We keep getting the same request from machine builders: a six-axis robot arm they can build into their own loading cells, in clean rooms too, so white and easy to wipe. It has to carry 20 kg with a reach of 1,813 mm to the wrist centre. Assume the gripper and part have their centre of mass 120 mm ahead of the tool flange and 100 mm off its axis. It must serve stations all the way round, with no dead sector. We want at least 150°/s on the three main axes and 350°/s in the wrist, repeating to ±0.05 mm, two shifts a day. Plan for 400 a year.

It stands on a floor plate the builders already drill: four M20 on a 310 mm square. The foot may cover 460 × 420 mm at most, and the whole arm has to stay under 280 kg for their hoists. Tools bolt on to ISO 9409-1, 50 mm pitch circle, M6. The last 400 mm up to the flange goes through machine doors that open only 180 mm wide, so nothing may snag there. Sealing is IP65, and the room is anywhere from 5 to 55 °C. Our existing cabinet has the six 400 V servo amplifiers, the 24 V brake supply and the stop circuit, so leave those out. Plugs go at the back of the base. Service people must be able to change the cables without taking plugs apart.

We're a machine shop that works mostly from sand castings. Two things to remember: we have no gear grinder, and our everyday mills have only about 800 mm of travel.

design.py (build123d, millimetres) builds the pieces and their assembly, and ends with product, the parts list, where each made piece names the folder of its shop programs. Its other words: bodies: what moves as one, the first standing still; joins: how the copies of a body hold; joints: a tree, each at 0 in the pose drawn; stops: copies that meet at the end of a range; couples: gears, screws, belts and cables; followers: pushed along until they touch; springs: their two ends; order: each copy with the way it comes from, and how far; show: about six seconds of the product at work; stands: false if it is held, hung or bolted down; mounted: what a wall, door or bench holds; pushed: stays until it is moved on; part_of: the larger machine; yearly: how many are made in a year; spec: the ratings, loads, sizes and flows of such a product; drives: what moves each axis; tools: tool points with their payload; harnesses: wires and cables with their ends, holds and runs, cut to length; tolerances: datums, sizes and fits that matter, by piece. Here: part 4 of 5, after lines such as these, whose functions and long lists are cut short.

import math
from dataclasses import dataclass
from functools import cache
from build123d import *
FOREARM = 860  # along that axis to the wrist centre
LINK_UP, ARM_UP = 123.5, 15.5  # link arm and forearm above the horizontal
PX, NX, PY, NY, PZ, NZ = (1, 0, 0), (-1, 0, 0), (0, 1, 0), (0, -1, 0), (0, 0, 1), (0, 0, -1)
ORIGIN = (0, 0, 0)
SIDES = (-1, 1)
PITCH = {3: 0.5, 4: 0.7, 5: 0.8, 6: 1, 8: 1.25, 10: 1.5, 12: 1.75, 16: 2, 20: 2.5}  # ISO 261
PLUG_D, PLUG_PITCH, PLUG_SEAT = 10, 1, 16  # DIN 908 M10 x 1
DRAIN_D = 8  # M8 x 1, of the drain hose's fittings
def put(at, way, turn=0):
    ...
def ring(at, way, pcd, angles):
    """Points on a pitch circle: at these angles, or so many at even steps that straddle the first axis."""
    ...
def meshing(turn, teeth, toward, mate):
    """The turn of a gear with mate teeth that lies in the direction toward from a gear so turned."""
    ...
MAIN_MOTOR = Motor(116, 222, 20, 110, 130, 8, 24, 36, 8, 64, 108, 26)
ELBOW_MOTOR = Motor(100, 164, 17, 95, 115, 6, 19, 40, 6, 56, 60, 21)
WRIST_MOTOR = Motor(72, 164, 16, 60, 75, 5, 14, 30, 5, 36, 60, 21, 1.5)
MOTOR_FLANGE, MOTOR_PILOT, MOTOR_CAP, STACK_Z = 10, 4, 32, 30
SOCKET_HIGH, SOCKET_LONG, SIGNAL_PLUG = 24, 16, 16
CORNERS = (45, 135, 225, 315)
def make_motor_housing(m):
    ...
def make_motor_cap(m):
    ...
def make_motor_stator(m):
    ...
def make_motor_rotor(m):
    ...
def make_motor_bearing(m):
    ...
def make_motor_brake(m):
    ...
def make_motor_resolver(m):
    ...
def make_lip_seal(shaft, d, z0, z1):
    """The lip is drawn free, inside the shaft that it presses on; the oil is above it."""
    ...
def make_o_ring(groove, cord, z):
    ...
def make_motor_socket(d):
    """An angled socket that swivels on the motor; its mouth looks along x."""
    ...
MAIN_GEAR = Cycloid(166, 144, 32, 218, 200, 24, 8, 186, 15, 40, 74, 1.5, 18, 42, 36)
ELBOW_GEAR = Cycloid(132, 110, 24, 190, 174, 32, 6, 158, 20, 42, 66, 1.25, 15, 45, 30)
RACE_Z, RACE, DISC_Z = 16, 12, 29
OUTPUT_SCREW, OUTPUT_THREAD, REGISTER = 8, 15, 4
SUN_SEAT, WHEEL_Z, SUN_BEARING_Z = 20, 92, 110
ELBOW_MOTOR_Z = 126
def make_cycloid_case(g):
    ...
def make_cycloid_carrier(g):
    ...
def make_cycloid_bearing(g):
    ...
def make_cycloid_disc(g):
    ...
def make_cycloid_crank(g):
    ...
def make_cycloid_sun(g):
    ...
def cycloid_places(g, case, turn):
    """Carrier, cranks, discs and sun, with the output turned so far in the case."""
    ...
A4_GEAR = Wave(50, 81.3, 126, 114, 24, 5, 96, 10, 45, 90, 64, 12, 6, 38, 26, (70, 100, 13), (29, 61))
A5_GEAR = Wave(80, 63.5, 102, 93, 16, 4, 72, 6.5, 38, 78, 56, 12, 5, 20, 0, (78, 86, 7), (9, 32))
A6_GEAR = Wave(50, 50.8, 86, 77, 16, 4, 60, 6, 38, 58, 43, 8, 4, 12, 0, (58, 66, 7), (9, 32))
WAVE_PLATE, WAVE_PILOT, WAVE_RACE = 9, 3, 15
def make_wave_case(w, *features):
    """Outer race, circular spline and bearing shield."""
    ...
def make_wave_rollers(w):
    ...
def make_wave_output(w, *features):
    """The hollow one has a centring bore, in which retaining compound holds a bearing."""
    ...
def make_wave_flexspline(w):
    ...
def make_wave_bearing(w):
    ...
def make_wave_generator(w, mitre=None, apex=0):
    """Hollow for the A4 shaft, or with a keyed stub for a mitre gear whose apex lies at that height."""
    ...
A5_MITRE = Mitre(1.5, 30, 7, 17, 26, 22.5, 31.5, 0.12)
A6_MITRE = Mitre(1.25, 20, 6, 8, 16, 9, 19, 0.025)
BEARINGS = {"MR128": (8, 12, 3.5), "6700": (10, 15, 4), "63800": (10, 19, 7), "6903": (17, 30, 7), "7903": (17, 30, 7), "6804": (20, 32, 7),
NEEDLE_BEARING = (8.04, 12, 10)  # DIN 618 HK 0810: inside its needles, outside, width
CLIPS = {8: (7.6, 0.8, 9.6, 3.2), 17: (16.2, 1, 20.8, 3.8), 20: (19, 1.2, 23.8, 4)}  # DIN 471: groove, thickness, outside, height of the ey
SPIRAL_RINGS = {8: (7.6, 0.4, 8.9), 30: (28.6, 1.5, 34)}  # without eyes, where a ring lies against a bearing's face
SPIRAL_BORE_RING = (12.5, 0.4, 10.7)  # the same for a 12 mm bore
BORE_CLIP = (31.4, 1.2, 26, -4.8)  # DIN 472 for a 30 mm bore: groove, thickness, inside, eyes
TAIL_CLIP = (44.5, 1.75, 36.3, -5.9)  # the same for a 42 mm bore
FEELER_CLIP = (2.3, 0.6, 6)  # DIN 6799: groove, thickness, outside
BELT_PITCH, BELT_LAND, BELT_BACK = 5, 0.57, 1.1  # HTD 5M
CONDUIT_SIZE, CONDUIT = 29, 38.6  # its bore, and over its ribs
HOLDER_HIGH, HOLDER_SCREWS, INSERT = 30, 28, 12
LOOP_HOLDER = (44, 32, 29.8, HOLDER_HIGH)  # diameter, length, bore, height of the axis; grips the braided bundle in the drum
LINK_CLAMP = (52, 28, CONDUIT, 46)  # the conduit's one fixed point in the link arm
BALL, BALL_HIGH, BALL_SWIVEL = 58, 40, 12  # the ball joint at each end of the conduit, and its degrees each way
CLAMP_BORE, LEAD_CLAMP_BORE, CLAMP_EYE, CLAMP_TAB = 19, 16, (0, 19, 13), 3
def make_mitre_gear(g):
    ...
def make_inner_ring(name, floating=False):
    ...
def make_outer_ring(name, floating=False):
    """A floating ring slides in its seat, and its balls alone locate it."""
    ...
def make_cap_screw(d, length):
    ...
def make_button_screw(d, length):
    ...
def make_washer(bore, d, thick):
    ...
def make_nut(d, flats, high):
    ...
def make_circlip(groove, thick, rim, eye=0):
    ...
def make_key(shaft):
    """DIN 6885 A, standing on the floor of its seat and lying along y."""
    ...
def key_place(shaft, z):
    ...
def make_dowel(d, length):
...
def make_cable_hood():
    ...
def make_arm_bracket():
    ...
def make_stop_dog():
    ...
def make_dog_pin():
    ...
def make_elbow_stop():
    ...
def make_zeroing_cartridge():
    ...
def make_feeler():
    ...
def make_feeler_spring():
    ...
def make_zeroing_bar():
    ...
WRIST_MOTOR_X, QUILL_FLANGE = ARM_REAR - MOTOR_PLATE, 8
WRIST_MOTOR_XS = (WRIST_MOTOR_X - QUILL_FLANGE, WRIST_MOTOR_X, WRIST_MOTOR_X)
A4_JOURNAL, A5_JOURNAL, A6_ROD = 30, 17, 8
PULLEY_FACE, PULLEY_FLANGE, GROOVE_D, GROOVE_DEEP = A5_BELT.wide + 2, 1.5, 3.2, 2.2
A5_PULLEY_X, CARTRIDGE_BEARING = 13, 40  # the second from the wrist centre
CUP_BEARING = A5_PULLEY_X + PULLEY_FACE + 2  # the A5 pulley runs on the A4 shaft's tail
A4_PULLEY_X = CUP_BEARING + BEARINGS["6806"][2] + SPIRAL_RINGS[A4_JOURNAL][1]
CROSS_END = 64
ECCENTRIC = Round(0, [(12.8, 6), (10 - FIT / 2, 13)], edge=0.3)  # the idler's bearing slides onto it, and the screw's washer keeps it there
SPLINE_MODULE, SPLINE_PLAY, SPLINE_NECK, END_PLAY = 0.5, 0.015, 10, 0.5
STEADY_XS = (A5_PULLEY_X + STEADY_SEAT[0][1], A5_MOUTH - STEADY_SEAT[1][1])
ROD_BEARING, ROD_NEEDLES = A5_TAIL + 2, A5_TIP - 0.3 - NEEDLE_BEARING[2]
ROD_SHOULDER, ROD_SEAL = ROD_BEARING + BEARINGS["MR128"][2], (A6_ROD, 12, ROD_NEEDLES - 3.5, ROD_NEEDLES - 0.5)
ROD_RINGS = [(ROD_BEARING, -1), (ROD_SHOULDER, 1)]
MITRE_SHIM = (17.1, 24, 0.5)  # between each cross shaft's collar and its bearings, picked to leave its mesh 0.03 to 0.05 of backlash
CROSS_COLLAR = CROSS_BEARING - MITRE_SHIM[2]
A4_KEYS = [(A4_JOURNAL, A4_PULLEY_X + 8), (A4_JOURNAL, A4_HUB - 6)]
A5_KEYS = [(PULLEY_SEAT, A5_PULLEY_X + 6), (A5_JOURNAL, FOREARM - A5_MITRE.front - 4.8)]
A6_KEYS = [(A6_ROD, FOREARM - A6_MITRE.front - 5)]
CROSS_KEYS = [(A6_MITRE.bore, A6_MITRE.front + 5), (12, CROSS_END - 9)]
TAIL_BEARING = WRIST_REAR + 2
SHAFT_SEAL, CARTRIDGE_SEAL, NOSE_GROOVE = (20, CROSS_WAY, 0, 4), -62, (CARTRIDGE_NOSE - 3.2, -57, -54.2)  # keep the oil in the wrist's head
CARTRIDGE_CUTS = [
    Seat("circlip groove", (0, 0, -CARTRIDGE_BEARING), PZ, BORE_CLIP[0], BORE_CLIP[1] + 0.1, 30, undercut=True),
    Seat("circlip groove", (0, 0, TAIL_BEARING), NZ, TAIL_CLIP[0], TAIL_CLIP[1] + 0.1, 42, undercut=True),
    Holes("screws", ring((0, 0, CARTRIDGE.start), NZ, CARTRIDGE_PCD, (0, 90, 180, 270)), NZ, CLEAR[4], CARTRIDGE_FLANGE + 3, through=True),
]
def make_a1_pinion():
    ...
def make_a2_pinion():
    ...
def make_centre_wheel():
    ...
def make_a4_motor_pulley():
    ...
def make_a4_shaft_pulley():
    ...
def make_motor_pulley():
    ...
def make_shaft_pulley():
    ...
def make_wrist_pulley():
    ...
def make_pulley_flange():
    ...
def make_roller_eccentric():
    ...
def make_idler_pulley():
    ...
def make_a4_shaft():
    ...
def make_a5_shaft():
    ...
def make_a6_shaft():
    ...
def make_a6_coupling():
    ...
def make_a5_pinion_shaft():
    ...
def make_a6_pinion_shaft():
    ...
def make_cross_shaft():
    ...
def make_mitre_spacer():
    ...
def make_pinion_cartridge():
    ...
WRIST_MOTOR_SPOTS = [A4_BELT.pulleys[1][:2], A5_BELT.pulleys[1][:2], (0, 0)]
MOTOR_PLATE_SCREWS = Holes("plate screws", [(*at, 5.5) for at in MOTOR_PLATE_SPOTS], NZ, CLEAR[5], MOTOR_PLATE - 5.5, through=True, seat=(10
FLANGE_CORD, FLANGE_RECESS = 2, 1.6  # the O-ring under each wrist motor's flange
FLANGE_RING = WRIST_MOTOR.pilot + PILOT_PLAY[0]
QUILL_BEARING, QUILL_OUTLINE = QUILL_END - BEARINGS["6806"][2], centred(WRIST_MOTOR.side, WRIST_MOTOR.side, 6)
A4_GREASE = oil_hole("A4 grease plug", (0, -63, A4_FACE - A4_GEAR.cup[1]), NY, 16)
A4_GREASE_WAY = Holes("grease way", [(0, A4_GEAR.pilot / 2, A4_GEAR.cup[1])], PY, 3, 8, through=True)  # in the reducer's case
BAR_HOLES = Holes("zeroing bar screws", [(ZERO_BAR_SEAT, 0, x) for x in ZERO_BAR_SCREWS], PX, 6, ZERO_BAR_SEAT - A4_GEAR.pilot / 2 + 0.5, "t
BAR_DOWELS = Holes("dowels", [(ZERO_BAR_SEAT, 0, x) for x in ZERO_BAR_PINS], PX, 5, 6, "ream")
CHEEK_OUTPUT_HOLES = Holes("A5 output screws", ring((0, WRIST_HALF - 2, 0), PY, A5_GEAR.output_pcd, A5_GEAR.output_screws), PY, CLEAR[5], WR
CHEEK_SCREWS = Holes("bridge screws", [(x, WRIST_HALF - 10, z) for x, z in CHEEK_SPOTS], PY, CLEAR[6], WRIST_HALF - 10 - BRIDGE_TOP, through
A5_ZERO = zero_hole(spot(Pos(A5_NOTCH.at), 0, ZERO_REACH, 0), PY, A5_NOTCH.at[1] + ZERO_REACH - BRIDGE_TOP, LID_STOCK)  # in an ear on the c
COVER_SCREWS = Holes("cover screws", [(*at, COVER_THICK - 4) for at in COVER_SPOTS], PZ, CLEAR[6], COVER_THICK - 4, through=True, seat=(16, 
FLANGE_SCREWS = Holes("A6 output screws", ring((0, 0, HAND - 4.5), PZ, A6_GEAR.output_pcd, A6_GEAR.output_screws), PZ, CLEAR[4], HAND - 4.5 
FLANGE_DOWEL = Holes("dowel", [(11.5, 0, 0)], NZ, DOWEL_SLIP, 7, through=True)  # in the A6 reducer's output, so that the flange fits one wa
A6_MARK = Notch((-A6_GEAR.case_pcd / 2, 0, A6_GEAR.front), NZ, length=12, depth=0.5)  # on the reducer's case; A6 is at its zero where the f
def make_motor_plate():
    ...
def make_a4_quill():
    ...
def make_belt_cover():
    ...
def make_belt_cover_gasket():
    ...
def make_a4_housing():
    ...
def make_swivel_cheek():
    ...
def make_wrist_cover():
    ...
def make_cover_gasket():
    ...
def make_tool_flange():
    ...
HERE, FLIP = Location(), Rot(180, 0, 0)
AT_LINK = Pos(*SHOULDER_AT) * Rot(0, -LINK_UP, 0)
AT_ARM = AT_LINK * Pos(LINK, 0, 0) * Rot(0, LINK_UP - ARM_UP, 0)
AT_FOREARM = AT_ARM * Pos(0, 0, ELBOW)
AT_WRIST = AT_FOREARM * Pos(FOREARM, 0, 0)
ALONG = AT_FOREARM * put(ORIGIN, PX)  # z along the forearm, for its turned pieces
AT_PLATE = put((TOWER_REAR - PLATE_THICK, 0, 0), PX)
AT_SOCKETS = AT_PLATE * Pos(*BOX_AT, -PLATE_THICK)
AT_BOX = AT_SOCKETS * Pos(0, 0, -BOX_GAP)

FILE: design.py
MAIN_MOTORS = [put((-MOTOR_OFFSET, 0, A1_MOTOR), PZ, 90), put(shoulder(A2_MOTOR, MOTOR_OFFSET), PY, 180)]
ELBOW_MOTORS = [AT_ARM * put((0, A3_MOTOR, 0), PY)]
WRIST_MOTORS = [AT_FOREARM * put((x, *at), NX, 90) for x, at in zip(WRIST_MOTOR_XS, WRIST_MOTOR_SPOTS)]
AT_QUILL = WRIST_MOTORS[0] * FLIP

A1 = cycloid_places(MAIN_GEAR, put((0, 0, A1_FACE), PZ), 0)
A2 = cycloid_places(MAIN_GEAR, put(shoulder(A2_FACE), PY), -LINK_UP)
A3 = cycloid_places(ELBOW_GEAR, AT_ARM * put((0, A3_FACE, 0), PY), ARM_UP - LINK_UP)
A4 = AT_FOREARM * put((A4_FACE, 0, 0), NX)
A5 = AT_WRIST * put((0, A5_FACE, 0), NY)
A6 = AT_WRIST * put((A6_FACE, 0, 0), NX)
CYCLOIDS = {"A1": (MAIN_GEAR, A1), "A2": (MAIN_GEAR, A2), "A3": (ELBOW_GEAR, A3)}
MAIN = {part: A1[part] + A2[part] for part in A1}

# Every gear and pulley is turned so that it meshes.
MAIN_ROTORS = [put(tuple(motor.position), way, meshing(MAIN_GEAR.ratio * turn, WHEEL_TEETH, 180, PINION_TEETH)) for motor, way, turn in zip(MAIN_MOTORS, (PZ, PY), (0, -LINK_UP))]
ELBOW_ROTORS = [A3["sun"][0] * Pos(0, 0, ELBOW_MOTOR_Z)]
A6_TURN = 180 / A6_MITRE.teeth
AT_A6_SHAFT = ALONG * Rot(0, 0, A6_TURN)
WRIST_ROTORS = [ALONG * put((*at, x), PZ, turn) * FLIP for x, at, turn in zip(WRIST_MOTOR_XS, WRIST_MOTOR_SPOTS, (A4_BELT.turns()[1], A5_BELT.turns()[1], A6_TURN))]
A5_MITRES = [ALONG * Pos(0, 0, FOREARM) * FLIP, AT_WRIST * put(ORIGIN, PY, 180 + 180 / A5_MITRE.teeth)]
*CROSS_TURNS, IDLER_TURN = A6_BELT.turns()
CROSS = [AT_WRIST * put((x, 0, 0), NY, turn) for x, turn in zip((0, WRIST_BELT), CROSS_TURNS)]
A6_MITRES = [AT_A6_SHAFT * Pos(0, 0, FOREARM) * FLIP, *CROSS, AT_WRIST * put((WRIST_BELT, 0, 0), PX, 90 - A6_TURN - CROSS_TURNS[1])]
AT_HATCHES = [AT_ARM * place for place in HATCHES]
AT_ZERO_BAR = AT_FOREARM * put((0, ZERO_BAR_SEAT, 0), PY)
AT_HAND = AT_WRIST * put(ORIGIN, PX)
AT_COVER = AT_WRIST * put((0, -COVER_SEAT - COVER_GAP, 0), NY)
AT_BOARD, AT_MEMORY = (AT_SOCKETS * place for place in BOARD_PLACES)
AT_DATA = AT_BOX * Pos(DATA_THREAD.spots[0])
RESOLVER_SOCKETS = [AT_SOCKETS * Pos(*at) * Rot(0, 0, 90) for at in RESOLVER_SPOTS]
AT_ROLLER = AT_WRIST * ROLLER_HOLE.places()[0] * Rot(0, 0, 90) * Pos(0, ROLLER_THROW)
HOLDERS = [AT_LINK * place for place in LINK_HOLDERS]
CLAMPS = [put(COLUMN_CLAMP.spots[0], PY, 90), *[AT_ARM * put(holes.spots[0], NZ, 180) for holes in ARM_CLAMPS], AT_PLATE * put((*LEAD_CLAMP_AT, PLATE_THICK), PZ, -90)]
BALL_HOLDERS = [COLUMN_HOLDER, AT_ARM * AT_SHELF * ARM_HOLDER]
BALLS = [holder * put((0, 0, BALL_HIGH), PX) for holder in BALL_HOLDERS]


def lifted(places, *heights):
    return [place * Pos(0, 0, z) for place in places for z in heights]


def socket_places(m, motors, swivels, which):
    """The power (0) or resolver (1) socket of each motor; a swivel of 0 looks toward the shaft."""
    return [motor * put(m.sockets()[which], PX, swivel - 90) for motor, swivel in zip(motors, swivels)]


MAIN_SOCKETS = [socket_places(MAIN_MOTOR, MAIN_MOTORS, (0, -50), k) for k in (0, 1)]
ELBOW_SOCKETS = [socket_places(ELBOW_MOTOR, ELBOW_MOTORS, (0,), k) for k in (0, 1)]
WRIST_SOCKETS = [socket_places(WRIST_MOTOR, WRIST_MOTORS, (0, -55, -18), k) for k in (0, 1)]
BEARING_PLACES = {
    "6004": lifted(MAIN["case"], SUN_BEARING_Z) + lifted([AT_HAND], TAIL_BEARING),
    "63800": lifted([AT_ROLLER], ECCENTRIC.outside[0][1]),
    "6806": lifted([ALONG], A4_BEARING_X, CUP_BEARING) + lifted([AT_QUILL], QUILL_BEARING),
    "6804": lifted([A4], 0),
    "6700": lifted([ALONG], *STEADY_XS),
    "MR128": lifted([ALONG], ROD_BEARING),
    "6903": lifted(A5_MITRES[:1], CARTRIDGE_BEARING + 7, CARTRIDGE_BEARING),
    "7903": lifted(CROSS, CROSS_BEARING, CROSS_BEARING + 7),  # a pair back to back on each cross shaft, preloaded as the pulley's screw clamps its inner rings
    "6808": lifted(CROSS[:1], CHEEK_IN),
    "6908": [Pos(-MOTOR_OFFSET, 0, A1_FACE + SUN_BEARING_Z)],
}


def heads(frame, holes, lift=0):
    """Screws that go in at these holes, through something this thick."""
    return [frame * place for place in holes.places(lift)]


def behind(frame, holes, grip):
    """Screws that come through these holes from their far end."""
    return [frame * place * FLIP for place in holes.places(-grip)]


def on_circle(frames, z, way, pcd, angles):
    return [frame * put(at, way) for frame in frames for at in ring((0, 0, z), way, pcd, angles)]


def case_heads(g, frames):
    return on_circle(frames, g.front, NZ, g.case_pcd, g.case_screws)


def flange_heads(m, frames):
    return on_circle(frames, MOTOR_FLANGE, PZ, m.pcd, CORNERS)


MAIN_WASHERS = lifted([rotor * FLIP for rotor in MAIN_ROTORS], MAIN_MOTOR.reach + 1)
WRIST_WASHERS = lifted([rotor * FLIP for rotor in WRIST_ROTORS[:2]], WRIST_MOTOR.reach + 1)
POCKET_WASHERS = behind(AT_ARM, ARM_FLANGE_HOLES, ARM_FLANGE) + behind(AT_FOREARM, COLLAR_HOLES, COLLAR_FLANGE)
CAP, BUTTON = "ISO4762", "ISO7380"
WHITE, BLACK, ZINC, DARK, STEEL = "#f1f0ea paint", "black paint", "zinc steel", "blackened steel", "ground steel"
SCREWS = {  # standard, thread, length, finish, places
    "Anchor screw": (CAP, 20, FOOT_TOP + 2, ZINC, heads(HERE, ANCHOR_HOLES, 3)),  # drawn only down to the floor, the rest is in the cell's mounting base
    "A1 output screw": (CAP, 8, 30, ZINC, behind(HERE, A1_OUTPUT_HOLES, HUB_FLOOR)),
    "Guide screw": (BUTTON, 5, 12, ZINC, heads(HERE, GUIDE_HOLES, GUIDE_THICK)),
    "Loop foot screw": (CAP, 6, 20, ZINC, heads(HERE, LOOP_FOOT_HOLES)),
    "Plate screw": (CAP, 5, 12, ZINC, heads(HERE, PLATE_HOLES, PLATE_THICK)),
    "Drum screw": (BUTTON, 5, 10, DARK, [place for holes in SHELL_HOLES for place in holes.places(DRUM_SHEET)]),
    "Seam screw": (BUTTON, 5, 8, DARK, [holes.places()[0] for holes in drum_holes(SEAM_SCREWS + REAR_SCREWS, SIDES, DRUM_R, 5)]),
    "Box screw": (CAP, 4, 30, DARK, heads(AT_BOX, BOX_SCREWS)),
    "Socket plate screw": (CAP, 4, 8, ZINC, behind(AT_PLATE, PLATE_THREADS[2], 2 * PLATE_THICK)),
    "Connector screw": (CAP, 4, 8, ZINC, behind(AT_PLATE, PLATE_THREADS[0], PLATE_THICK + 4)),
    "Earth stud": (CAP, 6, 20, ZINC, behind(AT_PLATE, PLATE_THREADS[1], PLATE_THICK)),
    "Board screw": (CAP, 3, 6, ZINC, [frame * Pos(*at, BOARD_THICK) for frame, spots in ((AT_BOARD, BOARD_SPOTS), (AT_MEMORY, MEMORY_SPOTS)) for at in spots]),
    "A1 case screw": (CAP, 8, 40, ZINC, case_heads(MAIN_GEAR, A1["case"])),
    "A2 case screw": (CAP, 8, 40, WHITE, case_heads(MAIN_GEAR, A2["case"])),
    "Main motor screw": (CAP, 8, 25, DARK, flange_heads(MAIN_MOTOR, MAIN_MOTORS)),
    "Main pinion screw": (CAP, 8, 20, DARK, lifted(MAIN_WASHERS, 3)),
    "Loop head screw": (CAP, 6, 30, ZINC, heads(HERE, LOOP_HEAD_HOLES)),
    "Bracket screw": (CAP, 6, 14, ZINC, heads(HERE, BRACKET_HOLES, BRACKET) + heads(AT_ARM, SIDE_PAD_HOLES, BRACKET)[:2]),
    "Slot cover screw": (CAP, 6, 14, ZINC, heads(HERE, GAP_HOLES, BRACKET)),
    "Hood screw": (CAP, 5, 10, ZINC, heads(HERE, HOOD_HOLES, HOOD_SHEET)),
    "Buffer screw": (CAP, 6, 35, ZINC, heads(HERE, A2_BUFFER_HOLES, BLOCK_SLEEVE.end)),
    "Clamp screw": (CAP, 5, 10, ZINC, lifted(CLAMPS, CLAMP_TAB)),
    "Ball holder screw": (BUTTON, 6, 12, DARK, [holder * put(at, NZ) for holder in BALL_HOLDERS for at in holder_spots(HERE, BRACKET)]),
    "A2 output screw": (CAP, 8, 30, ZINC, behind(AT_LINK, A2_OUTPUT_HOLES, HUB_FLOOR)),
    "A3 output screw": (CAP, 8, 30, ZINC, behind(AT_LINK, A3_OUTPUT_HOLES, ELBOW_FLOOR)),
    "Link holder screw": (CAP, 6, 18, WHITE, [place for holes in LINK_HOLDER_HOLES for place in heads(AT_LINK, holes)]),
    "A3 case screw": (CAP, 6, 35, WHITE, [AT_ARM * AT_STOP * Pos(x, y, -STOP_FOOT) for x, y, _ in A3_CASE_SPOTS[:2] + A3_CASE_SPOTS[8:]]),
    "Elbow motor screw": (CAP, 6, 20, DARK, flange_heads(ELBOW_MOTOR, ELBOW_MOTORS)),
    "Motor plate screw": (CAP, 5, 16, ZINC, heads(ALONG * Pos(0, 0, WRIST_MOTOR_X), MOTOR_PLATE_SCREWS)),
    "Quill screw": (CAP, 5, 30, DARK, lifted(flange_heads(WRIST_MOTOR, WRIST_MOTORS[:1]), 1)),
    "Wrist motor screw": (CAP, 5, 20, DARK, lifted(flange_heads(WRIST_MOTOR, WRIST_MOTORS[1:]), 1)),
    "Wrist pinion screw": (CAP, 5, 12, DARK, lifted(WRIST_WASHERS, 2)),
    "Belt cover screw": (BUTTON, 5, 12, WHITE, [place for cuts in HATCH_CUTS for place in heads(AT_ARM, cuts[-1], BOX_GAP + PLATE_THICK)]),
    "Stop screw": (CAP, 6, 45, WHITE, heads(AT_ARM * AT_STOP, STOP_SCREWS)),
    "Zeroing bar screw": (CAP, 6, 25, ZINC, heads(ALONG, BAR_HOLES, ZERO_BAR_THICK)),
    "A4 housing screw": (CAP, 6, 25, WHITE, lifted(POCKET_WASHERS[:12], POCKET_WASHER[2])),
    "A4 case screw": (CAP, 5, 45, DARK, case_heads(A4_GEAR, [A4])),
    "A4 output screw": (CAP, 6, 20, ZINC, behind(AT_FOREARM, A4_OUTPUT_HOLES, TUBE_FLOOR)),
    "Collar screw": (CAP, 6, 22, WHITE, lifted(POCKET_WASHERS[12:], POCKET_WASHER[2])),
    "Cartridge screw": (CAP, 4, 16, ZINC, heads(AT_HAND, CARTRIDGE_CUTS[-1])),
    "A5 case screw": (CAP, 4, 40, DARK, case_heads(A5_GEAR, [A5])),
    "A5 output screw": (CAP, 5, 12, ZINC, heads(AT_WRIST, CHEEK_OUTPUT_HOLES)),
    "Cheek screw": (CAP, 6, 35, ZINC, heads(AT_WRIST, CHEEK_SCREWS)),
    "Pulley screw": (BUTTON, 5, 8, DARK, lifted(CROSS, CROSS_END + PULLEY_FLANGE)),
    "Roller screw": (CAP, 4, 20, DARK, heads(AT_WRIST, ROLLER_HOLE, ECCENTRIC.end + 0.8)),
    "Cover screw": (BUTTON, 6, 16, ZINC, heads(AT_COVER, COVER_SCREWS)),
    "A6 case screw": (CAP, 4, 40, DARK, case_heads(A6_GEAR, [A6])),
    "A6 output screw": (CAP, 4, 12, DARK, heads(AT_HAND, FLANGE_SCREWS)),
}
ZERO_PLACES = heads(HERE, A1_ZERO) + heads(AT_LINK, A2_ZERO) + heads(AT_LINK, A3_ZERO) + heads(AT_ZERO_BAR, A4_ZERO) + heads(AT_WRIST, A5_ZERO)
FITTING_PLACES = [A1["carrier"][0] * FLIP, *behind(HERE, DRAIN_PORT, DRAIN_PORT.depth)]
COLUMN_BUFFERS, ELBOW_BUFFERS = ([place for holes in group for place in heads(frame, holes)] for frame, group in ((HERE, A1_BUFFERS), (AT_ARM * AT_STOP, A3_BUFFERS)))
OIL_PLACES = [place for frame, group in ((HERE, COLUMN_OIL), (AT_ARM, ARM_OIL), (AT_WRIST, [WRIST_OIL]), (ALONG, [A4_GREASE]), (HERE, [A1_DRAIN])) for holes in group for place in heads(frame, holes)]
KEY_PLACES = [frame * key_place(*key) for frame, keys in ((ALONG, A5_KEYS), (AT_A6_SHAFT, A6_KEYS), (CROSS[0], CROSS_KEYS), (CROSS[1], CROSS_KEYS)) for key in keys]


def each(piece, places):
    return [place * piece for place in places]


def screws(name):
    standard, d, length, _, places = SCREWS[name]
    return each((make_cap_screw if standard == CAP else make_button_screw)(d, length), places)


if __name__ == "__main__":
    assembly = Compound(children=[
        HERE * make_base(),  # Base-1
        HERE * make_right_drum_shell(),  # Right drum shell-1
        HERE * make_left_drum_shell(),  # Left drum shell-1
        HERE * make_seam_strip(),  # Seam strip-1
        HERE * make_rear_strip(),  # Rear strip-1
        Pos(0, 0, FOOT_TOP) * make_cable_guide(),  # Cable guide-1
        AT_PLATE * make_connector_plate(),  # Connector plate-1
        AT_SOCKETS * make_socket_plate(),  # Socket plate-1
        AT_SOCKETS * Pos(0, 0, -BOX_GASKET) * make_box_gasket(),  # Box gasket-1
        *each(make_resolver_socket(), RESOLVER_SOCKETS),  # Resolver socket
        *each(make_nut(RESOLVER_THREAD[0], 17, 3), lifted(RESOLVER_SOCKETS, PLATE_THICK)),  # Socket nut
        AT_BOX * make_converter_box(),  # Converter box-1
        AT_BOARD * make_resolver_board(),  # Resolver board-1
        AT_MEMORY * make_memory_board(),  # Memory board-1
        *each(make_standoff(), heads(AT_SOCKETS, STANDOFF_THREADS)),  # Standoff
        AT_PLATE * Pos(*MOTOR_SOCKET_AT) * make_motor_connector(),  # Motor connector-1
        AT_DATA * make_data_connector(),  # Data connector-1
        AT_PLATE * Pos(*EARTH_AT, PLATE_THICK + 1) * make_nut(6, 10, 5.2),  # Earth nut-1
        *each(make_washer(21, 37, 3), heads(HERE, ANCHOR_HOLES)),  # Anchor washer
        HERE * make_column(),  # Column-1
        put((DOG_X, 0, DOG_SEAT + 0.2), NY) * make_stop_dog(),  # Stop dog-1
        Pos(DOG_X, 0, DOG_SEAT) * make_dog_pin(),  # Dog pin-1
        Pos(0, 0, RIB_TOP) * make_column_bracket(),  # Column bracket-1
        AT_GAP * Pos(0, 0, BRACKET) * FLIP * make_slot_cover(),  # Slot cover-1
        Pos(0, 0, HOOD_SEAT) * make_cable_hood(),  # Cable hood-1
        MAIN_ROTORS[0] * FLIP * make_a1_pinion(),  # A1 pinion-1
        MAIN_ROTORS[1] * FLIP * make_a2_pinion(),  # A2 pinion-1
        *each(make_centre_wheel(), MAIN["sun"]),  # Centre wheel
        *each(make_washer(9, 28, 3), MAIN_WASHERS),  # Main pinion washer
        AT_LINK * make_link_arm(),  # Link arm-1
        AT_ARM * make_arm_housing(),  # Arm housing-1
        AT_ARM * AT_SHELF * make_arm_bracket(),  # Arm bracket-1
        ALONG * Pos(0, 0, WRIST_MOTOR_X) * make_motor_plate(),  # Motor plate-1
        *each(make_belt_cover_gasket(), AT_HATCHES),  # Belt cover gasket
        *each(make_belt_cover(), lifted(AT_HATCHES, BOX_GAP)),  # Belt cover
        *each(make_washer(5.3, 10, 1), flange_heads(WRIST_MOTOR, WRIST_MOTORS)),  # Wrist motor washer
        WRIST_ROTORS[0] * FLIP * make_a4_motor_pulley(),  # A4 motor pulley-1
        AT_QUILL * make_a4_quill(),  # A4 quill-1
        AT_QUILL * make_o_ring(WRIST_MOTOR.pilot - 2.4, 1.5, 2),  # Quill O-ring-1
        ALONG * Pos(0, 0, A4_PULLEY_X + 1) * make_belt(A4_BELT),  # A4 belt-1
        ALONG * make_a4_shaft_pulley(),  # A4 shaft pulley-1
        ALONG * make_a4_shaft(),  # A4 shaft-1
        ALONG * make_a4_housing(),  # A4 housing-1
        WRIST_ROTORS[1] * FLIP * make_motor_pulley(),  # Motor pulley-1
        *each(make_washer(5.5, 18, 2), WRIST_WASHERS),  # Wrist pinion washer
        ALONG * make_shaft_pulley(),  # Shaft pulley-1
        ALONG * make_a5_shaft(),  # A5 shaft-1
        ALONG * Pos(0, 0, A5_PULLEY_X + 1) * make_belt(A5_BELT),  # A5 belt-1
        AT_A6_SHAFT * make_a6_coupling(),  # A6 coupling-1
        AT_A6_SHAFT * make_a6_shaft(),  # A6 shaft-1
        ALONG * make_a5_pinion_shaft(),  # A5 pinion shaft-1
        AT_A6_SHAFT * make_a6_pinion_shaft(),  # A6 pinion shaft-1
        ALONG * make_lip_seal(*ROD_SEAL),  # A6 shaft seal-1
        ALONG * Pos(0, 0, ROD_NEEDLES) * make_washer(*NEEDLE_BEARING),  # Needle bearing-1
        *each(make_lip_seal(*SHAFT_SEAL), [AT_HAND * Pos(0, 0, CARTRIDGE_SEAL), CROSS[0] * Pos(0, 0, CROSS_COLLAR - 1) * FLIP]),  # Wrist seal
        AT_HAND * make_o_ring(NOSE_GROOVE[0], 2, sum(NOSE_GROOVE[1:]) / 2),  # Cartridge O-ring-1
        AT_FOREARM * make_forearm_tube(),  # Forearm tube-1
        *each(make_washer(*POCKET_WASHER), POCKET_WASHERS),  # Pocket washer
        AT_WRIST * make_wrist_housing(),  # Wrist housing-1
        AT_HAND * make_pinion_cartridge(),  # Pinion cartridge-1
        A5_MITRES[0] * make_mitre_spacer(),  # Mitre spacer-1
        *each(make_mitre_gear(A5_MITRE), A5_MITRES),  # A5 mitre gear
        *each(make_mitre_gear(A6_MITRE), A6_MITRES),  # A6 mitre gear
        *each(make_cross_shaft(), CROSS),  # Cross shaft
        *each(make_washer(*MITRE_SHIM), lifted(CROSS, CROSS_COLLAR)),  # Mitre shim
        *each(make_wrist_pulley(), CROSS),  # Wrist pulley
        *each(make_pulley_flange(), lifted(CROSS, CROSS_END)),  # Pulley flange
        AT_WRIST * put((0, PULLEY_FACE - CROSS_END - 1, 0), NY) * make_belt(A6_BELT),  # A6 belt-1
        AT_ROLLER * make_roller_eccentric(),  # Roller eccentric-1
        AT_ROLLER * Rot(0, 0, IDLER_TURN - 90) * make_idler_pulley(),  # Idler pulley-1
        *each(make_washer(4.3, 9, 0.8), heads(AT_WRIST, ROLLER_HOLE, ECCENTRIC.end)),  # Roller washer
        AT_WRIST * make_swivel_housing(),  # Swivel housing-1
        AT_WRIST * make_swivel_cheek(),  # Swivel cheek-1
        AT_COVER * Pos(0, 0, -COVER_GAP) * make_cover_gasket(),  # Cover gasket-1
        *each(make_washer(6.1, COVER_SPACER, COVER_GAP), heads(AT_WRIST, COVER_HOLES)),  # Cover spacer
        AT_COVER * make_wrist_cover(),  # Wrist cover-1
        AT_HAND * make_tool_flange(),  # Tool flange-1
        *each(make_motor_housing(MAIN_MOTOR), MAIN_MOTORS),  # Main motor housing
        *each(make_motor_cap(MAIN_MOTOR), MAIN_MOTORS),  # Main motor cap
        *each(make_motor_stator(MAIN_MOTOR), MAIN_MOTORS),  # Main motor stator
        *each(make_motor_brake(MAIN_MOTOR), MAIN_MOTORS),  # Main motor brake
        *each(make_motor_resolver(MAIN_MOTOR), MAIN_MOTORS),  # Main motor resolver
        *each(make_motor_rotor(MAIN_MOTOR), MAIN_ROTORS),  # Main motor rotor
        *each(make_motor_bearing(MAIN_MOTOR), lifted(MAIN_MOTORS, 3, MAIN_MOTOR.brake_z - 11)),  # Main motor bearing
        *each(make_lip_seal(MAIN_MOTOR.shaft + 4, MAIN_MOTOR.shaft + 16, -2.5, 3), [motor * FLIP for motor in MAIN_MOTORS]),  # Main motor seal
        *each(make_o_ring(MAIN_MOTOR.pilot - 2.4, 1.5, -2), MAIN_MOTORS),  # Main motor O-ring
        *each(make_motor_socket(MAIN_MOTOR.plug), MAIN_SOCKETS[0]),  # Main motor power socket
        *each(make_motor_socket(SIGNAL_PLUG), MAIN_SOCKETS[1]),  # Main motor signal socket
        *each(make_motor_housing(ELBOW_MOTOR), ELBOW_MOTORS),  # Elbow motor housing
        *each(make_motor_cap(ELBOW_MOTOR), ELBOW_MOTORS),  # Elbow motor cap

        *each(make_motor_stator(ELBOW_MOTOR), ELBOW_MOTORS),  # Elbow motor stator
        *each(make_motor_brake(ELBOW_MOTOR), ELBOW_MOTORS),  # Elbow motor brake
        *each(make_motor_resolver(ELBOW_MOTOR), ELBOW_MOTORS),  # Elbow motor resolver
        *each(make_motor_rotor(ELBOW_MOTOR), ELBOW_ROTORS),  # Elbow motor rotor
        *each(make_motor_bearing(ELBOW_MOTOR), lifted(ELBOW_MOTORS, 3, ELBOW_MOTOR.brake_z - 11)),  # Elbow motor bearing
        *each(make_lip_seal(ELBOW_MOTOR.shaft + 4, ELBOW_MOTOR.shaft + 16, -2.5, 3), [motor * FLIP for motor in ELBOW_MOTORS]),  # Elbow motor seal
        *each(make_o_ring(ELBOW_MOTOR.pilot - 2.4, 1.5, -2), ELBOW_MOTORS),  # Elbow motor O-ring
        *each(make_motor_socket(ELBOW_MOTOR.plug), ELBOW_SOCKETS[0]),  # Elbow motor power socket
        *each(make_motor_socket(SIGNAL_PLUG), ELBOW_SOCKETS[1]),  # Elbow motor signal socket
        *each(make_motor_housing(WRIST_MOTOR), WRIST_MOTORS),  # Wrist motor housing
        *each(make_motor_cap(WRIST_MOTOR), WRIST_MOTORS),  # Wrist motor cap
        *each(make_motor_stator(WRIST_MOTOR), WRIST_MOTORS),  # Wrist motor stator
        *each(make_motor_brake(WRIST_MOTOR), WRIST_MOTORS),  # Wrist motor brake
        *each(make_motor_resolver(WRIST_MOTOR), WRIST_MOTORS),  # Wrist motor resolver
        *each(make_motor_rotor(WRIST_MOTOR), WRIST_ROTORS),  # Wrist motor rotor
        *each(make_motor_bearing(WRIST_MOTOR), lifted(WRIST_MOTORS, 3, WRIST_MOTOR.brake_z - 11)),  # Wrist motor bearing
        *each(make_lip_seal(WRIST_MOTOR.shaft + 4, WRIST_MOTOR.shaft + 16, -3, 2.5), WRIST_MOTORS),  # Wrist motor seal
        *each(make_o_ring(FLANGE_RING, FLANGE_CORD, FLANGE_RECESS / 2), [ALONG * Pos(*at, WRIST_MOTOR_X) for at in WRIST_MOTOR_SPOTS]),  # Wrist motor O-ring
        *each(make_motor_socket(WRIST_MOTOR.plug), WRIST_SOCKETS[0]),  # Wrist motor power socket
        *each(make_motor_socket(SIGNAL_PLUG), WRIST_SOCKETS[1]),  # Wrist motor signal socket
        *each(make_cycloid_case(MAIN_GEAR), MAIN["case"]),  # Main reducer case
        *each(make_cycloid_bearing(MAIN_GEAR), MAIN["bearing"]),  # Main reducer bearing
        *each(make_cycloid_carrier(MAIN_GEAR), MAIN["carrier"]),  # Main reducer carrier
        *each(make_cycloid_crank(MAIN_GEAR), MAIN["crank"]),  # Main reducer crank
        *each(make_cycloid_disc(MAIN_GEAR), MAIN["disc"]),  # Main reducer disc
        *each(make_cycloid_sun(MAIN_GEAR), MAIN["sun"]),  # Main reducer sun
        *each(make_lip_seal(MAIN_GEAR.output, MAIN_GEAR.output + 8, 7, 14), MAIN["case"]),  # Main reducer seal
        *each(make_o_ring(MAIN_GEAR.pilot - 3.2, 2, MAIN_GEAR.seat + 4.4), MAIN["case"]),  # Main reducer O-ring
        *each(make_cycloid_case(ELBOW_GEAR), A3["case"]),  # Elbow reducer case
        *each(make_cycloid_bearing(ELBOW_GEAR), A3["bearing"]),  # Elbow reducer bearing
        *each(make_cycloid_carrier(ELBOW_GEAR), A3["carrier"]),  # Elbow reducer carrier
        *each(make_cycloid_crank(ELBOW_GEAR), A3["crank"]),  # Elbow reducer crank
        *each(make_cycloid_disc(ELBOW_GEAR), A3["disc"]),  # Elbow reducer disc
        *each(make_cycloid_sun(ELBOW_GEAR), A3["sun"]),  # Elbow reducer sun
        *each(make_lip_seal(ELBOW_GEAR.output, ELBOW_GEAR.output + 8, 7, 14), A3["case"]),  # Elbow reducer seal
        *each(make_o_ring(ELBOW_GEAR.pilot - 3.2, 2, ELBOW_GEAR.seat + 4.4), A3["case"]),  # Elbow reducer O-ring
        A4 * make_wave_case(A4_GEAR, A4_GREASE_WAY),  # A4 reducer case-1
        A4 * make_wave_rollers(A4_GEAR),  # A4 reducer rollers-1
        A4 * make_wave_output(A4_GEAR),  # A4 reducer output-1
        A4 * make_wave_flexspline(A4_GEAR),  # A4 reducer flexspline-1
        A4 * make_wave_bearing(A4_GEAR),  # A4 reducer bearing-1
        A4 * make_lip_seal(A4_GEAR.output, A4_GEAR.output + 8, 10.5, 14.5),  # A4 reducer seal-1
        A4 * make_o_ring(A4_GEAR.pilot - 1.6, 1, A4_GEAR.seat + 1.4),  # A4 reducer O-ring-1
        A5 * make_wave_case(A5_GEAR),  # A5 reducer case-1
        A5 * make_wave_rollers(A5_GEAR),  # A5 reducer rollers-1
        A5 * make_wave_output(A5_GEAR),  # A5 reducer output-1
        A5 * make_wave_flexspline(A5_GEAR),  # A5 reducer flexspline-1
        A5 * make_wave_bearing(A5_GEAR),  # A5 reducer bearing-1
        A5 * make_lip_seal(A5_GEAR.output, A5_GEAR.output + 8, 10.5, 14.5),  # A5 reducer seal-1
        A5 * make_o_ring(A5_GEAR.pilot - 1.6, 1, A5_GEAR.seat + 1.4),  # A5 reducer O-ring-1
        A6 * make_wave_case(A6_GEAR, A6_MARK),  # A6 reducer case-1
        A6 * make_wave_rollers(A6_GEAR),  # A6 reducer rollers-1
        A6 * make_wave_output(A6_GEAR, FLANGE_DOWEL),  # A6 reducer output-1
        A6 * make_wave_flexspline(A6_GEAR),  # A6 reducer flexspline-1
        A6 * make_wave_bearing(A6_GEAR),  # A6 reducer bearing-1
        A6 * make_lip_seal(A6_GEAR.output, A6_GEAR.output + 8, 10.5, 14.5),  # A6 reducer seal-1
        A6 * make_o_ring(A6_GEAR.pilot - 1.6, 1, A6_GEAR.seat + 1.4),  # A6 reducer O-ring-1
        A4 * make_wave_generator(A4_GEAR),  # A4 reducer wave generator-1
        A5_MITRES[1] * Pos(0, 0, A5_FACE) * FLIP * make_wave_generator(A5_GEAR, A5_MITRE, A5_FACE),  # A5 reducer wave generator-1
        A6_MITRES[3] * Pos(0, 0, A6_FACE - WRIST_BELT) * FLIP * make_wave_generator(A6_GEAR, A6_MITRE, A6_FACE - WRIST_BELT),  # A6 reducer wave generator-1
        *each(make_inner_ring("6004"), BEARING_PLACES["6004"]),  # Bearing 6004 inner ring
        *each(make_outer_ring("6004"), BEARING_PLACES["6004"]),  # Bearing 6004 outer ring
        *each(make_inner_ring("63800"), BEARING_PLACES["63800"]),  # Bearing 63800 inner ring
        *each(make_outer_ring("63800"), BEARING_PLACES["63800"]),  # Bearing 63800 outer ring
        *each(make_inner_ring("6806"), BEARING_PLACES["6806"]),  # Bearing 6806 inner ring
        *each(make_outer_ring("6806"), BEARING_PLACES["6806"]),  # Bearing 6806 outer ring
        *each(make_inner_ring("6804"), BEARING_PLACES["6804"]),  # Bearing 6804 inner ring
        *each(make_outer_ring("6804"), BEARING_PLACES["6804"]),  # Bearing 6804 outer ring
        *each(make_inner_ring("6700"), BEARING_PLACES["6700"]),  # Bearing 6700 inner ring
        *each(make_outer_ring("6700"), BEARING_PLACES["6700"]),  # Bearing 6700 outer ring
        *each(make_inner_ring("MR128"), BEARING_PLACES["MR128"]),  # Bearing MR128 inner ring
        *each(make_outer_ring("MR128"), BEARING_PLACES["MR128"]),  # Bearing MR128 outer ring
        *each(make_inner_ring("6903"), BEARING_PLACES["6903"]),  # Bearing 6903 inner ring
        *each(make_outer_ring("6903"), BEARING_PLACES["6903"]),  # Bearing 6903 outer ring
        *each(make_inner_ring("7903"), BEARING_PLACES["7903"]),  # Bearing 7903 inner ring
        *each(make_outer_ring("7903"), BEARING_PLACES["7903"]),  # Bearing 7903 outer ring
        *each(make_inner_ring("6808"), BEARING_PLACES["6808"]),  # Bearing 6808 inner ring
        *each(make_outer_ring("6808"), BEARING_PLACES["6808"]),  # Bearing 6808 outer ring
        *each(make_inner_ring("6908", True), BEARING_PLACES["6908"]),  # Bearing 6908 inner ring
        *each(make_outer_ring("6908", True), BEARING_PLACES["6908"]),  # Bearing 6908 outer ring
        *each(make_key(A4_JOURNAL), [ALONG * key_place(*key) for key in A4_KEYS]),  # A4 key
        *each(make_key(A6_ROD), KEY_PLACES),  # Wrist key
        ALONG * Pos(0, 0, A4_PULLEY_X) * FLIP * make_circlip(*SPIRAL_RINGS[30]),  # Circlip 30-1
        ALONG * Pos(0, 0, A4_FACE + END_PLAY) * make_circlip(*CLIPS[20]),  # Circlip 20-1
        *each(make_circlip(*CLIPS[17]), [gear * Pos(0, 0, A5_MITRE.front) * FLIP for gear in A5_MITRES]),  # Circlip 17
        *each(make_circlip(*CLIPS[8]), [gear * Pos(0, 0, A6_MITRE.front) * FLIP for gear in A6_MITRES] + lifted(A6_MITRES[:1], A6_MITRE.back)),  # Circlip 8
        *each(make_circlip(*SPIRAL_RINGS[8]), [AT_A6_SHAFT * put((0, 0, x), (0, 0, way)) for x, way in ROD_RINGS]),  # Spiral ring
        ALONG * Pos(0, 0, ROD_BEARING) * FLIP * make_circlip(*SPIRAL_BORE_RING),  # Spiral bore ring-1
        *each(make_circlip(*BORE_CLIP), lifted([AT_HAND], -CARTRIDGE_BEARING) + lifted(CROSS, CROSS_BEARING + 14)),  # Bore circlip
        AT_HAND * Pos(0, 0, TAIL_BEARING) * FLIP * make_circlip(*TAIL_CLIP),  # Cartridge circlip-1
        *each(make_dowel(5, 10), heads(AT_ARM, MOTOR_PLATE_DOWELS, -5) + heads(AT_WRIST, CHEEK_DOWELS, -5) + heads(ALONG, BAR_DOWELS, -5) + heads(A6, FLANGE_DOWEL, -6) + heads(AT_ARM, ARM_DOWEL, -5) + heads(AT_FOREARM, COLLAR_DOWEL, -5)),  # Dowel
        *each(make_conduit_holder(*LOOP_HOLDER), [LOOP_FOOT, LOOP_HEAD]),  # Loop holder
        HOLDERS[0] * make_conduit_holder(*LINK_CLAMP),  # Conduit holder-1
        HOLDERS[1] * make_conduit_eye(),  # Conduit eye-1
        *each(make_ball_socket(), BALL_HOLDERS),  # Conduit end holder
        *each(make_conduit_ball(), BALLS),  # Conduit ball
        *each(make_cable_clamp(CLAMP_BORE), CLAMPS[:3]),  # Cable clamp
        CLAMPS[3] * make_cable_clamp(LEAD_CLAMP_BORE),  # Lead clamp-1
        *each(make_buffer_block(), A2_BUFFERS),  # Shoulder buffer
        *each(make_buffer_sleeve(), heads(HERE, A2_BUFFER_HOLES)),  # Shoulder buffer sleeve
        *each(make_buffer(*COLUMN_BUFFER, BUFFER_FACE), COLUMN_BUFFERS),  # Column buffer
        *each(make_buffer_face(*COLUMN_BUFFER[:2]), COLUMN_BUFFERS),  # Column buffer face
        *each(make_buffer(*ELBOW_BUFFER), ELBOW_BUFFERS),  # Elbow buffer
        AT_ARM * AT_STOP * make_elbow_stop(),  # Elbow stop-1
        AT_ZERO_BAR * make_zeroing_bar(),  # Zeroing bar-1
        *each(make_zeroing_cartridge(), ZERO_PLACES),  # Zeroing cartridge
        *each(make_feeler(), [place * FLIP for place in ZERO_PLACES]),  # Feeler
        *each(make_feeler_spring(), ZERO_PLACES),  # Feeler spring
        *each(make_circlip(*FEELER_CLIP), lifted(ZERO_PLACES, ZERO_CARTRIDGE.start - FEELER_CLIP[1])),  # Feeler clip
        *each(make_hose_fitting(), FITTING_PLACES),  # Hose fitting
        A2["carrier"][0] * Pos(0, 0, 1) * FLIP * make_carrier_plug(),  # Carrier plug-1
        *each(make_oil_plug(), OIL_PLACES),  # Oil plug
        *screws("Anchor screw"),  # Anchor screw
        *screws("A1 output screw"),  # A1 output screw
        *screws("Guide screw"),  # Guide screw
        *screws("Loop foot screw"),  # Loop foot screw
        *screws("Plate screw"),  # Plate screw
        *screws("Drum screw"),  # Drum screw
        *screws("Seam screw"),  # Seam screw
        *screws("Box screw"),  # Box screw
        *screws("Socket plate screw"),  # Socket plate screw
        *screws("Connector screw"),  # Connector screw
        *screws("Earth stud"),  # Earth stud
        *screws("Board screw"),  # Board screw
        *screws("A1 case screw"),  # A1 case screw
        *screws("A2 case screw"),  # A2 case screw
        *screws("Main motor screw"),  # Main motor screw
        *screws("Main pinion screw"),  # Main pinion screw
        *screws("Loop head screw"),  # Loop head screw
        *screws("Bracket screw"),  # Bracket screw
        *screws("Slot cover screw"),  # Slot cover screw
        *screws("Hood screw"),  # Hood screw
        *screws("Buffer screw"),  # Buffer screw
        *screws("Clamp screw"),  # Clamp screw
        *screws("Ball holder screw"),  # Ball holder screw
        *screws("A2 output screw"),  # A2 output screw
        *screws("A3 output screw"),  # A3 output screw
        *screws("Link holder screw"),  # Link holder screw
        *screws("A3 case screw"),  # A3 case screw
        *screws("Elbow motor screw"),  # Elbow motor screw
        *screws("Motor plate screw"),  # Motor plate screw
        *screws("Quill screw"),  # Quill screw
        *screws("Wrist motor screw"),  # Wrist motor screw
        *screws("Wrist pinion screw"),  # Wrist pinion screw
        *screws("Belt cover screw"),  # Belt cover screw
        *screws("Stop screw"),  # Stop screw
        *screws("Zeroing bar screw"),  # Zeroing bar screw
        *screws("A4 housing screw"),  # A4 housing screw
        *screws("A4 case screw"),  # A4 case screw
        *screws("A4 output screw"),  # A4 output screw
        *screws("Collar screw"),  # Collar screw
        *screws("Cartridge screw"),  # Cartridge screw
        *screws("A5 case screw"),  # A5 case screw
        *screws("A5 output screw"),  # A5 output screw
        *screws("Cheek screw"),  # Cheek screw
        *screws("Pulley screw"),  # Pulley screw
        *screws("Roller screw"),  # Roller screw
        *screws("Cover screw"),  # Cover screw
        *screws("A6 case screw"),  # A6 case screw
        *screws("A6 output screw"),  # A6 output screw
    ])


# ---------------------------------------------------------------- the product
def c(name, *numbers):
    """Copies of a piece: those numbered, or all of a set of screws, or the only one."""
    return [f"{name}-{k}" for k in numbers or range(1, len(SCREWS[name][4]) + 1 if name in SCREWS else 2)]


def all_of(names):
    return [copy for name in names.split(", ") for copy in c(name)]


def axis_of(place):
    return [round(v, 6) for v in Plane(place).z_dir]


def inner(size, *numbers):
    return c(f"Bearing {size} inner ring", *numbers)


def outer(size, *numbers):
    return c(f"Bearing {size} outer ring", *numbers)


RUBBER, URETHANE = "black rubber", "#d9d6cc rubber"
BALL_UNIT = f"hinged conduit end holder with ball joint and bell mouth, size {CONDUIT_SIZE}"
BUFFERS = {
    "Column": "polyurethane stop buffer {} x {} with M{} stud and steel face".format(*COLUMN_BUFFER),
    "Shoulder": f"polyurethane stop buffer, block {BLOCK_LONG} x {BLOCK_WIDE} x {BLOCK_HIGH} with steel sleeve for M6",
    "Elbow": "polyurethane stop buffer {} x {} with M{} stud".format(*ELBOW_BUFFER),
}
MOTOR_PARTS = {  # material, finish, and grams in each size of unit
    "housing": ("aluminium", WHITE, 2200, 1350, 700), "cap": ("aluminium", WHITE, 600, 450, 180), "stator": ("steel", "copper", 5100, 2150, 950), "brake": ("steel", DARK, 1100, 800, 350),
    "resolver": ("steel", "copper", 110, 110, 110), "rotor": ("steel", STEEL, 3400, 1650, 780), "bearing": ("bearing steel", STEEL, 100, 65, 35), "seal": ("rubber FKM", RUBBER, 4, 3, 3),
    "O-ring": ("rubber FKM", RUBBER, 1, 1, 0.6), "power socket": ("zinc", DARK, 80, 50, 50), "signal socket": ("zinc", DARK, 30, 30, 30),
}
MOTORS = {
    "Main": (MAIN_MOTOR, "AC servo motor 400 V 3 kW, 10 N m, 4500 rpm, with resolver and 24 V holding brake 14 N m"),
    "Elbow": (ELBOW_MOTOR, "AC servo motor 400 V 1.5 kW, 4.5 N m, 4500 rpm, with resolver and 24 V holding brake 6 N m"),
    "Wrist": (WRIST_MOTOR, "AC servo motor 400 V 0.7 kW, 1.4 N m, 6000 rpm, with slotted flange, resolver and 24 V holding brake 2 N m"),
}
CYCLOID_PARTS = {
    "case": ("steel", WHITE, 4500, 3600), "bearing": ("bearing steel", STEEL, 480, 380), "carrier": ("steel", STEEL, 6500, 3900), "crank": ("bearing steel", STEEL, 580, 370),
    "disc": ("bearing steel", STEEL, 1290, 630), "sun": ("steel", STEEL, 160, 215), "seal": ("rubber FKM", RUBBER, 25, 20), "O-ring": ("rubber FKM", RUBBER, 3, 3),
}
CYCLOID_UNITS = {
    "Main": (MAIN_GEAR, "cycloidal reducer, two-stage, 94.33 to 1, 1250 N m, with angular contact main bearings"),
    "Elbow": (ELBOW_GEAR, "cycloidal reducer, two-stage, 121 to 1, 600 N m, with angular contact main bearings"),
}
WAVE_PARTS = {
    "case": ("steel", WHITE, 2100, 1000, 820), "rollers": ("bearing steel", STEEL, 360, 48, 36), "output": ("steel", STEEL, 1000, 470, 230), "flexspline": ("steel", STEEL, 95, 58, 40),
    "bearing": ("bearing steel", STEEL, 17, 10, 7), "wave generator": ("steel", STEEL, 380, 245, 150), "seal": ("rubber FKM", RUBBER, 6, 5, 4), "O-ring": ("rubber FKM", RUBBER, 0.4, 0.3, 0.3),
}
WAVE_UNITS = {
    "A4": (A4_GEAR, "strain wave reducer, hollow unit 32, 50 to 1, 76 N m, 216 N m peak, with crossed roller bearing for 580 N m of tilt"),
    "A5": (A5_GEAR, "strain wave reducer, high-torque shaft unit 25, 80 to 1, 82 N m, 178 N m peak, 7500 rpm in oil, with crossed roller bearing"),
    "A6": (A6_GEAR, "strain wave reducer, high-torque shaft unit 20, 50 to 1, 33 N m, 73 N m peak, with crossed roller bearing"),
}
BEARING_KINDS = {"7903": ", angular contact 25 degrees, matched back to back, light preload", "6806": ", clearance C3", "63800": ", clearance C3"}  # C3 where a ring is tight in or on an aluminium pulley
MADE = {
    ("ductile iron", WHITE): "Base, Column, Link arm",
    ("aluminium A356", WHITE): "Arm housing, A4 housing, Forearm tube, Wrist housing, Swivel housing, Swivel cheek, Wrist cover, Converter box",
    ("aluminium 6061-T6", WHITE): "Motor plate, Zeroing bar",
    ("aluminium 6061-T6", "aluminium"): "Pinion cartridge, A4 quill",
    ("aluminium 7075-T6", "aluminium"): "A4 motor pulley, A4 shaft pulley, Motor pulley, Shaft pulley, Wrist pulley, Idler pulley",
    ("steel DC01", WHITE): "Right drum shell, Left drum shell",
    ("mild steel S235", WHITE): "Seam strip, Rear strip, Belt cover, Column bracket, Arm bracket, Slot cover, Cable hood",
    ("mild steel S235", ZINC): "Connector plate, Socket plate",
    ("galvanised steel DX51D", ZINC): "Pulley flange",
    ("case-hardening steel 16MnCr5", STEEL): "A1 pinion, A2 pinion, Centre wheel",
    ("steel C45", BLACK): "Stop dog",
    ("steel C45", WHITE): "Elbow stop",
    ("steel C45", "bright steel"): "A4 shaft, A5 shaft, A6 shaft, Cross shaft, Mitre spacer, Roller eccentric",
    ("alloy steel 42CrMo4", "bright steel"): "A5 pinion shaft, A6 pinion shaft, A6 coupling",
    ("alloy steel 42CrMo4", DARK): "Tool flange, Dog pin",
    ("stainless steel 303", "stainless steel"): "Zeroing cartridge, Feeler",
    ("acetal (POM)", "black plastic"): "Cable guide",
    ("rubber NBR", "black rubber"): "Box gasket, Belt cover gasket",
    ("foam", "black rubber"): "Cover gasket",
    ("FR4", "green plastic"): "Resolver board, Memory board",
}


def thread(male, d, start, end, pitch=0):
    return {"male": male, "d": d, "pitch": pitch or PITCH[d], "from": list(start), "to": list(end)}


def tapped(spots, d, depth):
    return [thread(False, d, at, (*at[:2], depth)) for at in spots]


def bought(name, material, finish, **more):
    return {"bought": name, "material": material, "finish": finish, **more}


pieces = {name: {"folder": name.lower().replace(" ", "_"), "material": material, "finish": finish} for (material, finish), names in MADE.items() for name in names.split(", ")}
LOCKED = [f"{name} screw" for name in ("Guide", "Main pinion", "Wrist pinion", "Belt cover", "Stop", "Zeroing bar", "Pulley", "Bracket", "Clamp", "Ball holder", "Drum", "Seam", "Box", "Plate", "Socket plate", "Connector", "Cover", "Roller", "A5 case", "A4 housing", "Collar", "Slot cover", "Hood", "Buffer", "Wrist motor", "Quill")]
pieces |= {name: {"bought": f"{standard} M{d}x{length}" + " with thread lock" * (name in LOCKED), "finish": finish} for name, (standard, d, length, finish, _) in SCREWS.items()}
for kind, units, parts in (("motor", MOTORS, MOTOR_PARTS), ("reducer", CYCLOID_UNITS, CYCLOID_PARTS), ("reducer", WAVE_UNITS, WAVE_PARTS)):
    for k, (size, (_, name)) in enumerate(units.items()):
        pieces |= {f"{size} {kind} {part}": bought(name, material, finish, grams=grams[k]) for part, (material, finish, *grams) in parts.items()}
for size, (m, _) in MOTORS.items():
    pieces[f"{size} motor rotor"]["threads"] = [thread(False, m.end_screw, (0, 0, -m.reach), (0, 0, 2.5 * m.end_screw - m.reach))]
for size, (g, _) in CYCLOID_UNITS.items():
    pieces[f"{size} reducer carrier"]["threads"] = tapped(ring(ORIGIN, NZ, g.output_pcd, g.output_screws), OUTPUT_SCREW, OUTPUT_THREAD)
pieces["Main reducer carrier"]["threads"].append(thread(False, DRAIN_D, ORIGIN, (0, 0, RACE_Z), PLUG_PITCH))
for size, (w, _) in WAVE_UNITS.items():
    pieces[f"{size} reducer output"]["threads"] = tapped(ring(ORIGIN, NZ, w.output_pcd, w.output_screws), w.output_screw, WAVE_PLATE - 0.4)
for size, (bore, d, width) in BEARINGS.items():
    name = f"BEARING {size}" if size in ("6004", "6903") else f"sealed ball bearing {size}, {bore} x {d} x {width}" + BEARING_KINDS.get(size, "")
    pieces |= {f"Bearing {size} {part} ring": bought(name, "bearing steel", STEEL) for part in ("inner", "outer")}
pieces |= {f"Circlip {d}": bought(f"external circlip DIN 471 {d} x {thick}", "spring steel", DARK, flexible=True) for d, (_, thick, *_) in CLIPS.items()}
pieces |= {
    "Bore circlip": bought("internal circlip DIN 472 30 x 1.2", "spring steel", DARK, flexible=True),
    "Circlip 30": bought("external spiral circlip without eyes, 30 x 1.5", "spring steel", DARK, flexible=True),
    "Spiral ring": bought("external spiral circlip without eyes, 8 x 0.4", "spring steel", DARK, flexible=True),
    "Spiral bore ring": bought("internal spiral circlip without eyes, 12 x 0.4", "spring steel", DARK, flexible=True),
    "Needle bearing": bought("drawn cup needle roller bearing HK 0810, 8 x 12 x 10", "bearing steel", STEEL, grams=3),
    "Mitre shim": bought("shim ring DIN 988 17 x 24 x 0.5, picked from 0.3 to 0.7", "steel", STEEL),
    "Anchor screw": bought("socket head screw M20, grade 8.8, length to suit the mounting base", "steel", ZINC, hosted=True, threads=[thread(True, 20, ORIGIN, (0, 0, -SCREWS["Anchor screw"][2]))]),
    "Anchor washer": {"bought": "ISO7089 M20"},
    "Roller washer": {"bought": "ISO7089 M4"},
    "Pocket washer": {"bought": "ISO7089 M6", "finish": WHITE},
    "Cover spacer": bought("shim ring DIN 988 6 x 12 x 1", "steel", STEEL),
    "Cartridge circlip": bought("internal circlip DIN 472 42 x 1.75", "spring steel", DARK, flexible=True),
    "Earth nut": {"bought": "ISO4032 M6"},
    "Dowel": {"bought": "ISO2338 5x10"},
    "Main pinion washer": bought("extra large washer ISO 7094 M8", "steel", ZINC),
    "Wrist pinion washer": bought("extra large washer ISO 7094 M5", "steel", ZINC),
    "Wrist motor washer": {"bought": "ISO7089 M5"},
    "Wrist seal": bought("radial shaft seal 20 x 28 x 4", "rubber FKM", RUBBER, grams=2),
    "A6 shaft seal": bought("radial shaft seal 8 x 12 x 3", "rubber FKM", RUBBER, grams=0.4),
    "Cartridge O-ring": bought("O-ring 44 x 2", "rubber FKM", RUBBER),
    "Quill O-ring": bought("O-ring 57 x 1.5", "rubber FKM", RUBBER),
    "Wrist motor O-ring": bought("O-ring 63 x 2", "rubber FKM", RUBBER),
    "A4 key": bought("parallel key DIN 6885 A 3 x 3 x 8", "steel", STEEL),
    "Wrist key": bought("parallel key DIN 6885 A 2 x 2 x 8", "steel", STEEL),
    "A5 mitre gear": bought("hardened and ground mitre bevel gear, quality 6, module 1.5, 30 teeth, bore 17", "steel", STEEL),
    "A6 mitre gear": bought("hardened and ground mitre bevel gear, quality 6, module 1.25, 20 teeth, bore 8", "steel", STEEL),
    **{
        f"{axis} belt": bought(f"timing belt HTD 5M, {BELT_PITCH} mm pitch, {b.wide} wide, endless, {BELT_PITCH * b.teeth} long, {b.teeth} teeth", "rubber", RUBBER, grams=grams, flexible=True)
        for axis, b, grams in (("A4", A4_BELT, 14), ("A5", A5_BELT, 11), ("A6", A6_BELT, 9))
    },
    "Standoff": bought("hexagon standoff M3 x 6 + 4, male and female, with thread sealant", "brass", "nickel", threads=[thread(True, 3, ORIGIN, (0, 0, -STANDOFF_STUD)), thread(False, 3, (0, 0, STANDOFF), (0, 0, 1))]),
    "Motor connector": bought("heavy-duty bulkhead connector 16 B, 36 crimp contacts and earth, 500 V 16 A, EMC housing with screen clamp, potted at the back", "aluminium", "nickel", grams=300),
    "Data connector": bought("M12 panel connector, 4 pins, 60 V 4 A, M16 x 1 thread, potted at the back", "brass", "nickel", grams=25, threads=[thread(True, 16, ORIGIN, (0, 0, 10), 1)]),
    "Resolver socket": bought("M12 board socket, 8 pins, 30 V 2 A, screened, rear mount with O-ring, IP67", "brass", "nickel", grams=14, threads=[thread(True, RESOLVER_THREAD[0], ORIGIN, (0, 0, RESOLVER_THREAD[1]), RESOLVER_THREAD[2])]),
    "Socket nut": bought("flat nut M15 x 1", "brass", "nickel", threads=[thread(False, RESOLVER_THREAD[0], ORIGIN, (0, 0, 3), RESOLVER_THREAD[2])]),
    "Loop holder": bought("hinged cable clamp, 30 mm", "PA6", "black plastic", threads=tapped(holder_spots(HERE), 6, INSERT)),
    "Conduit holder": bought(f"hinged conduit clamp, size {CONDUIT_SIZE}", "PA6", "black plastic", threads=tapped(holder_spots(HERE), 6, INSERT)),
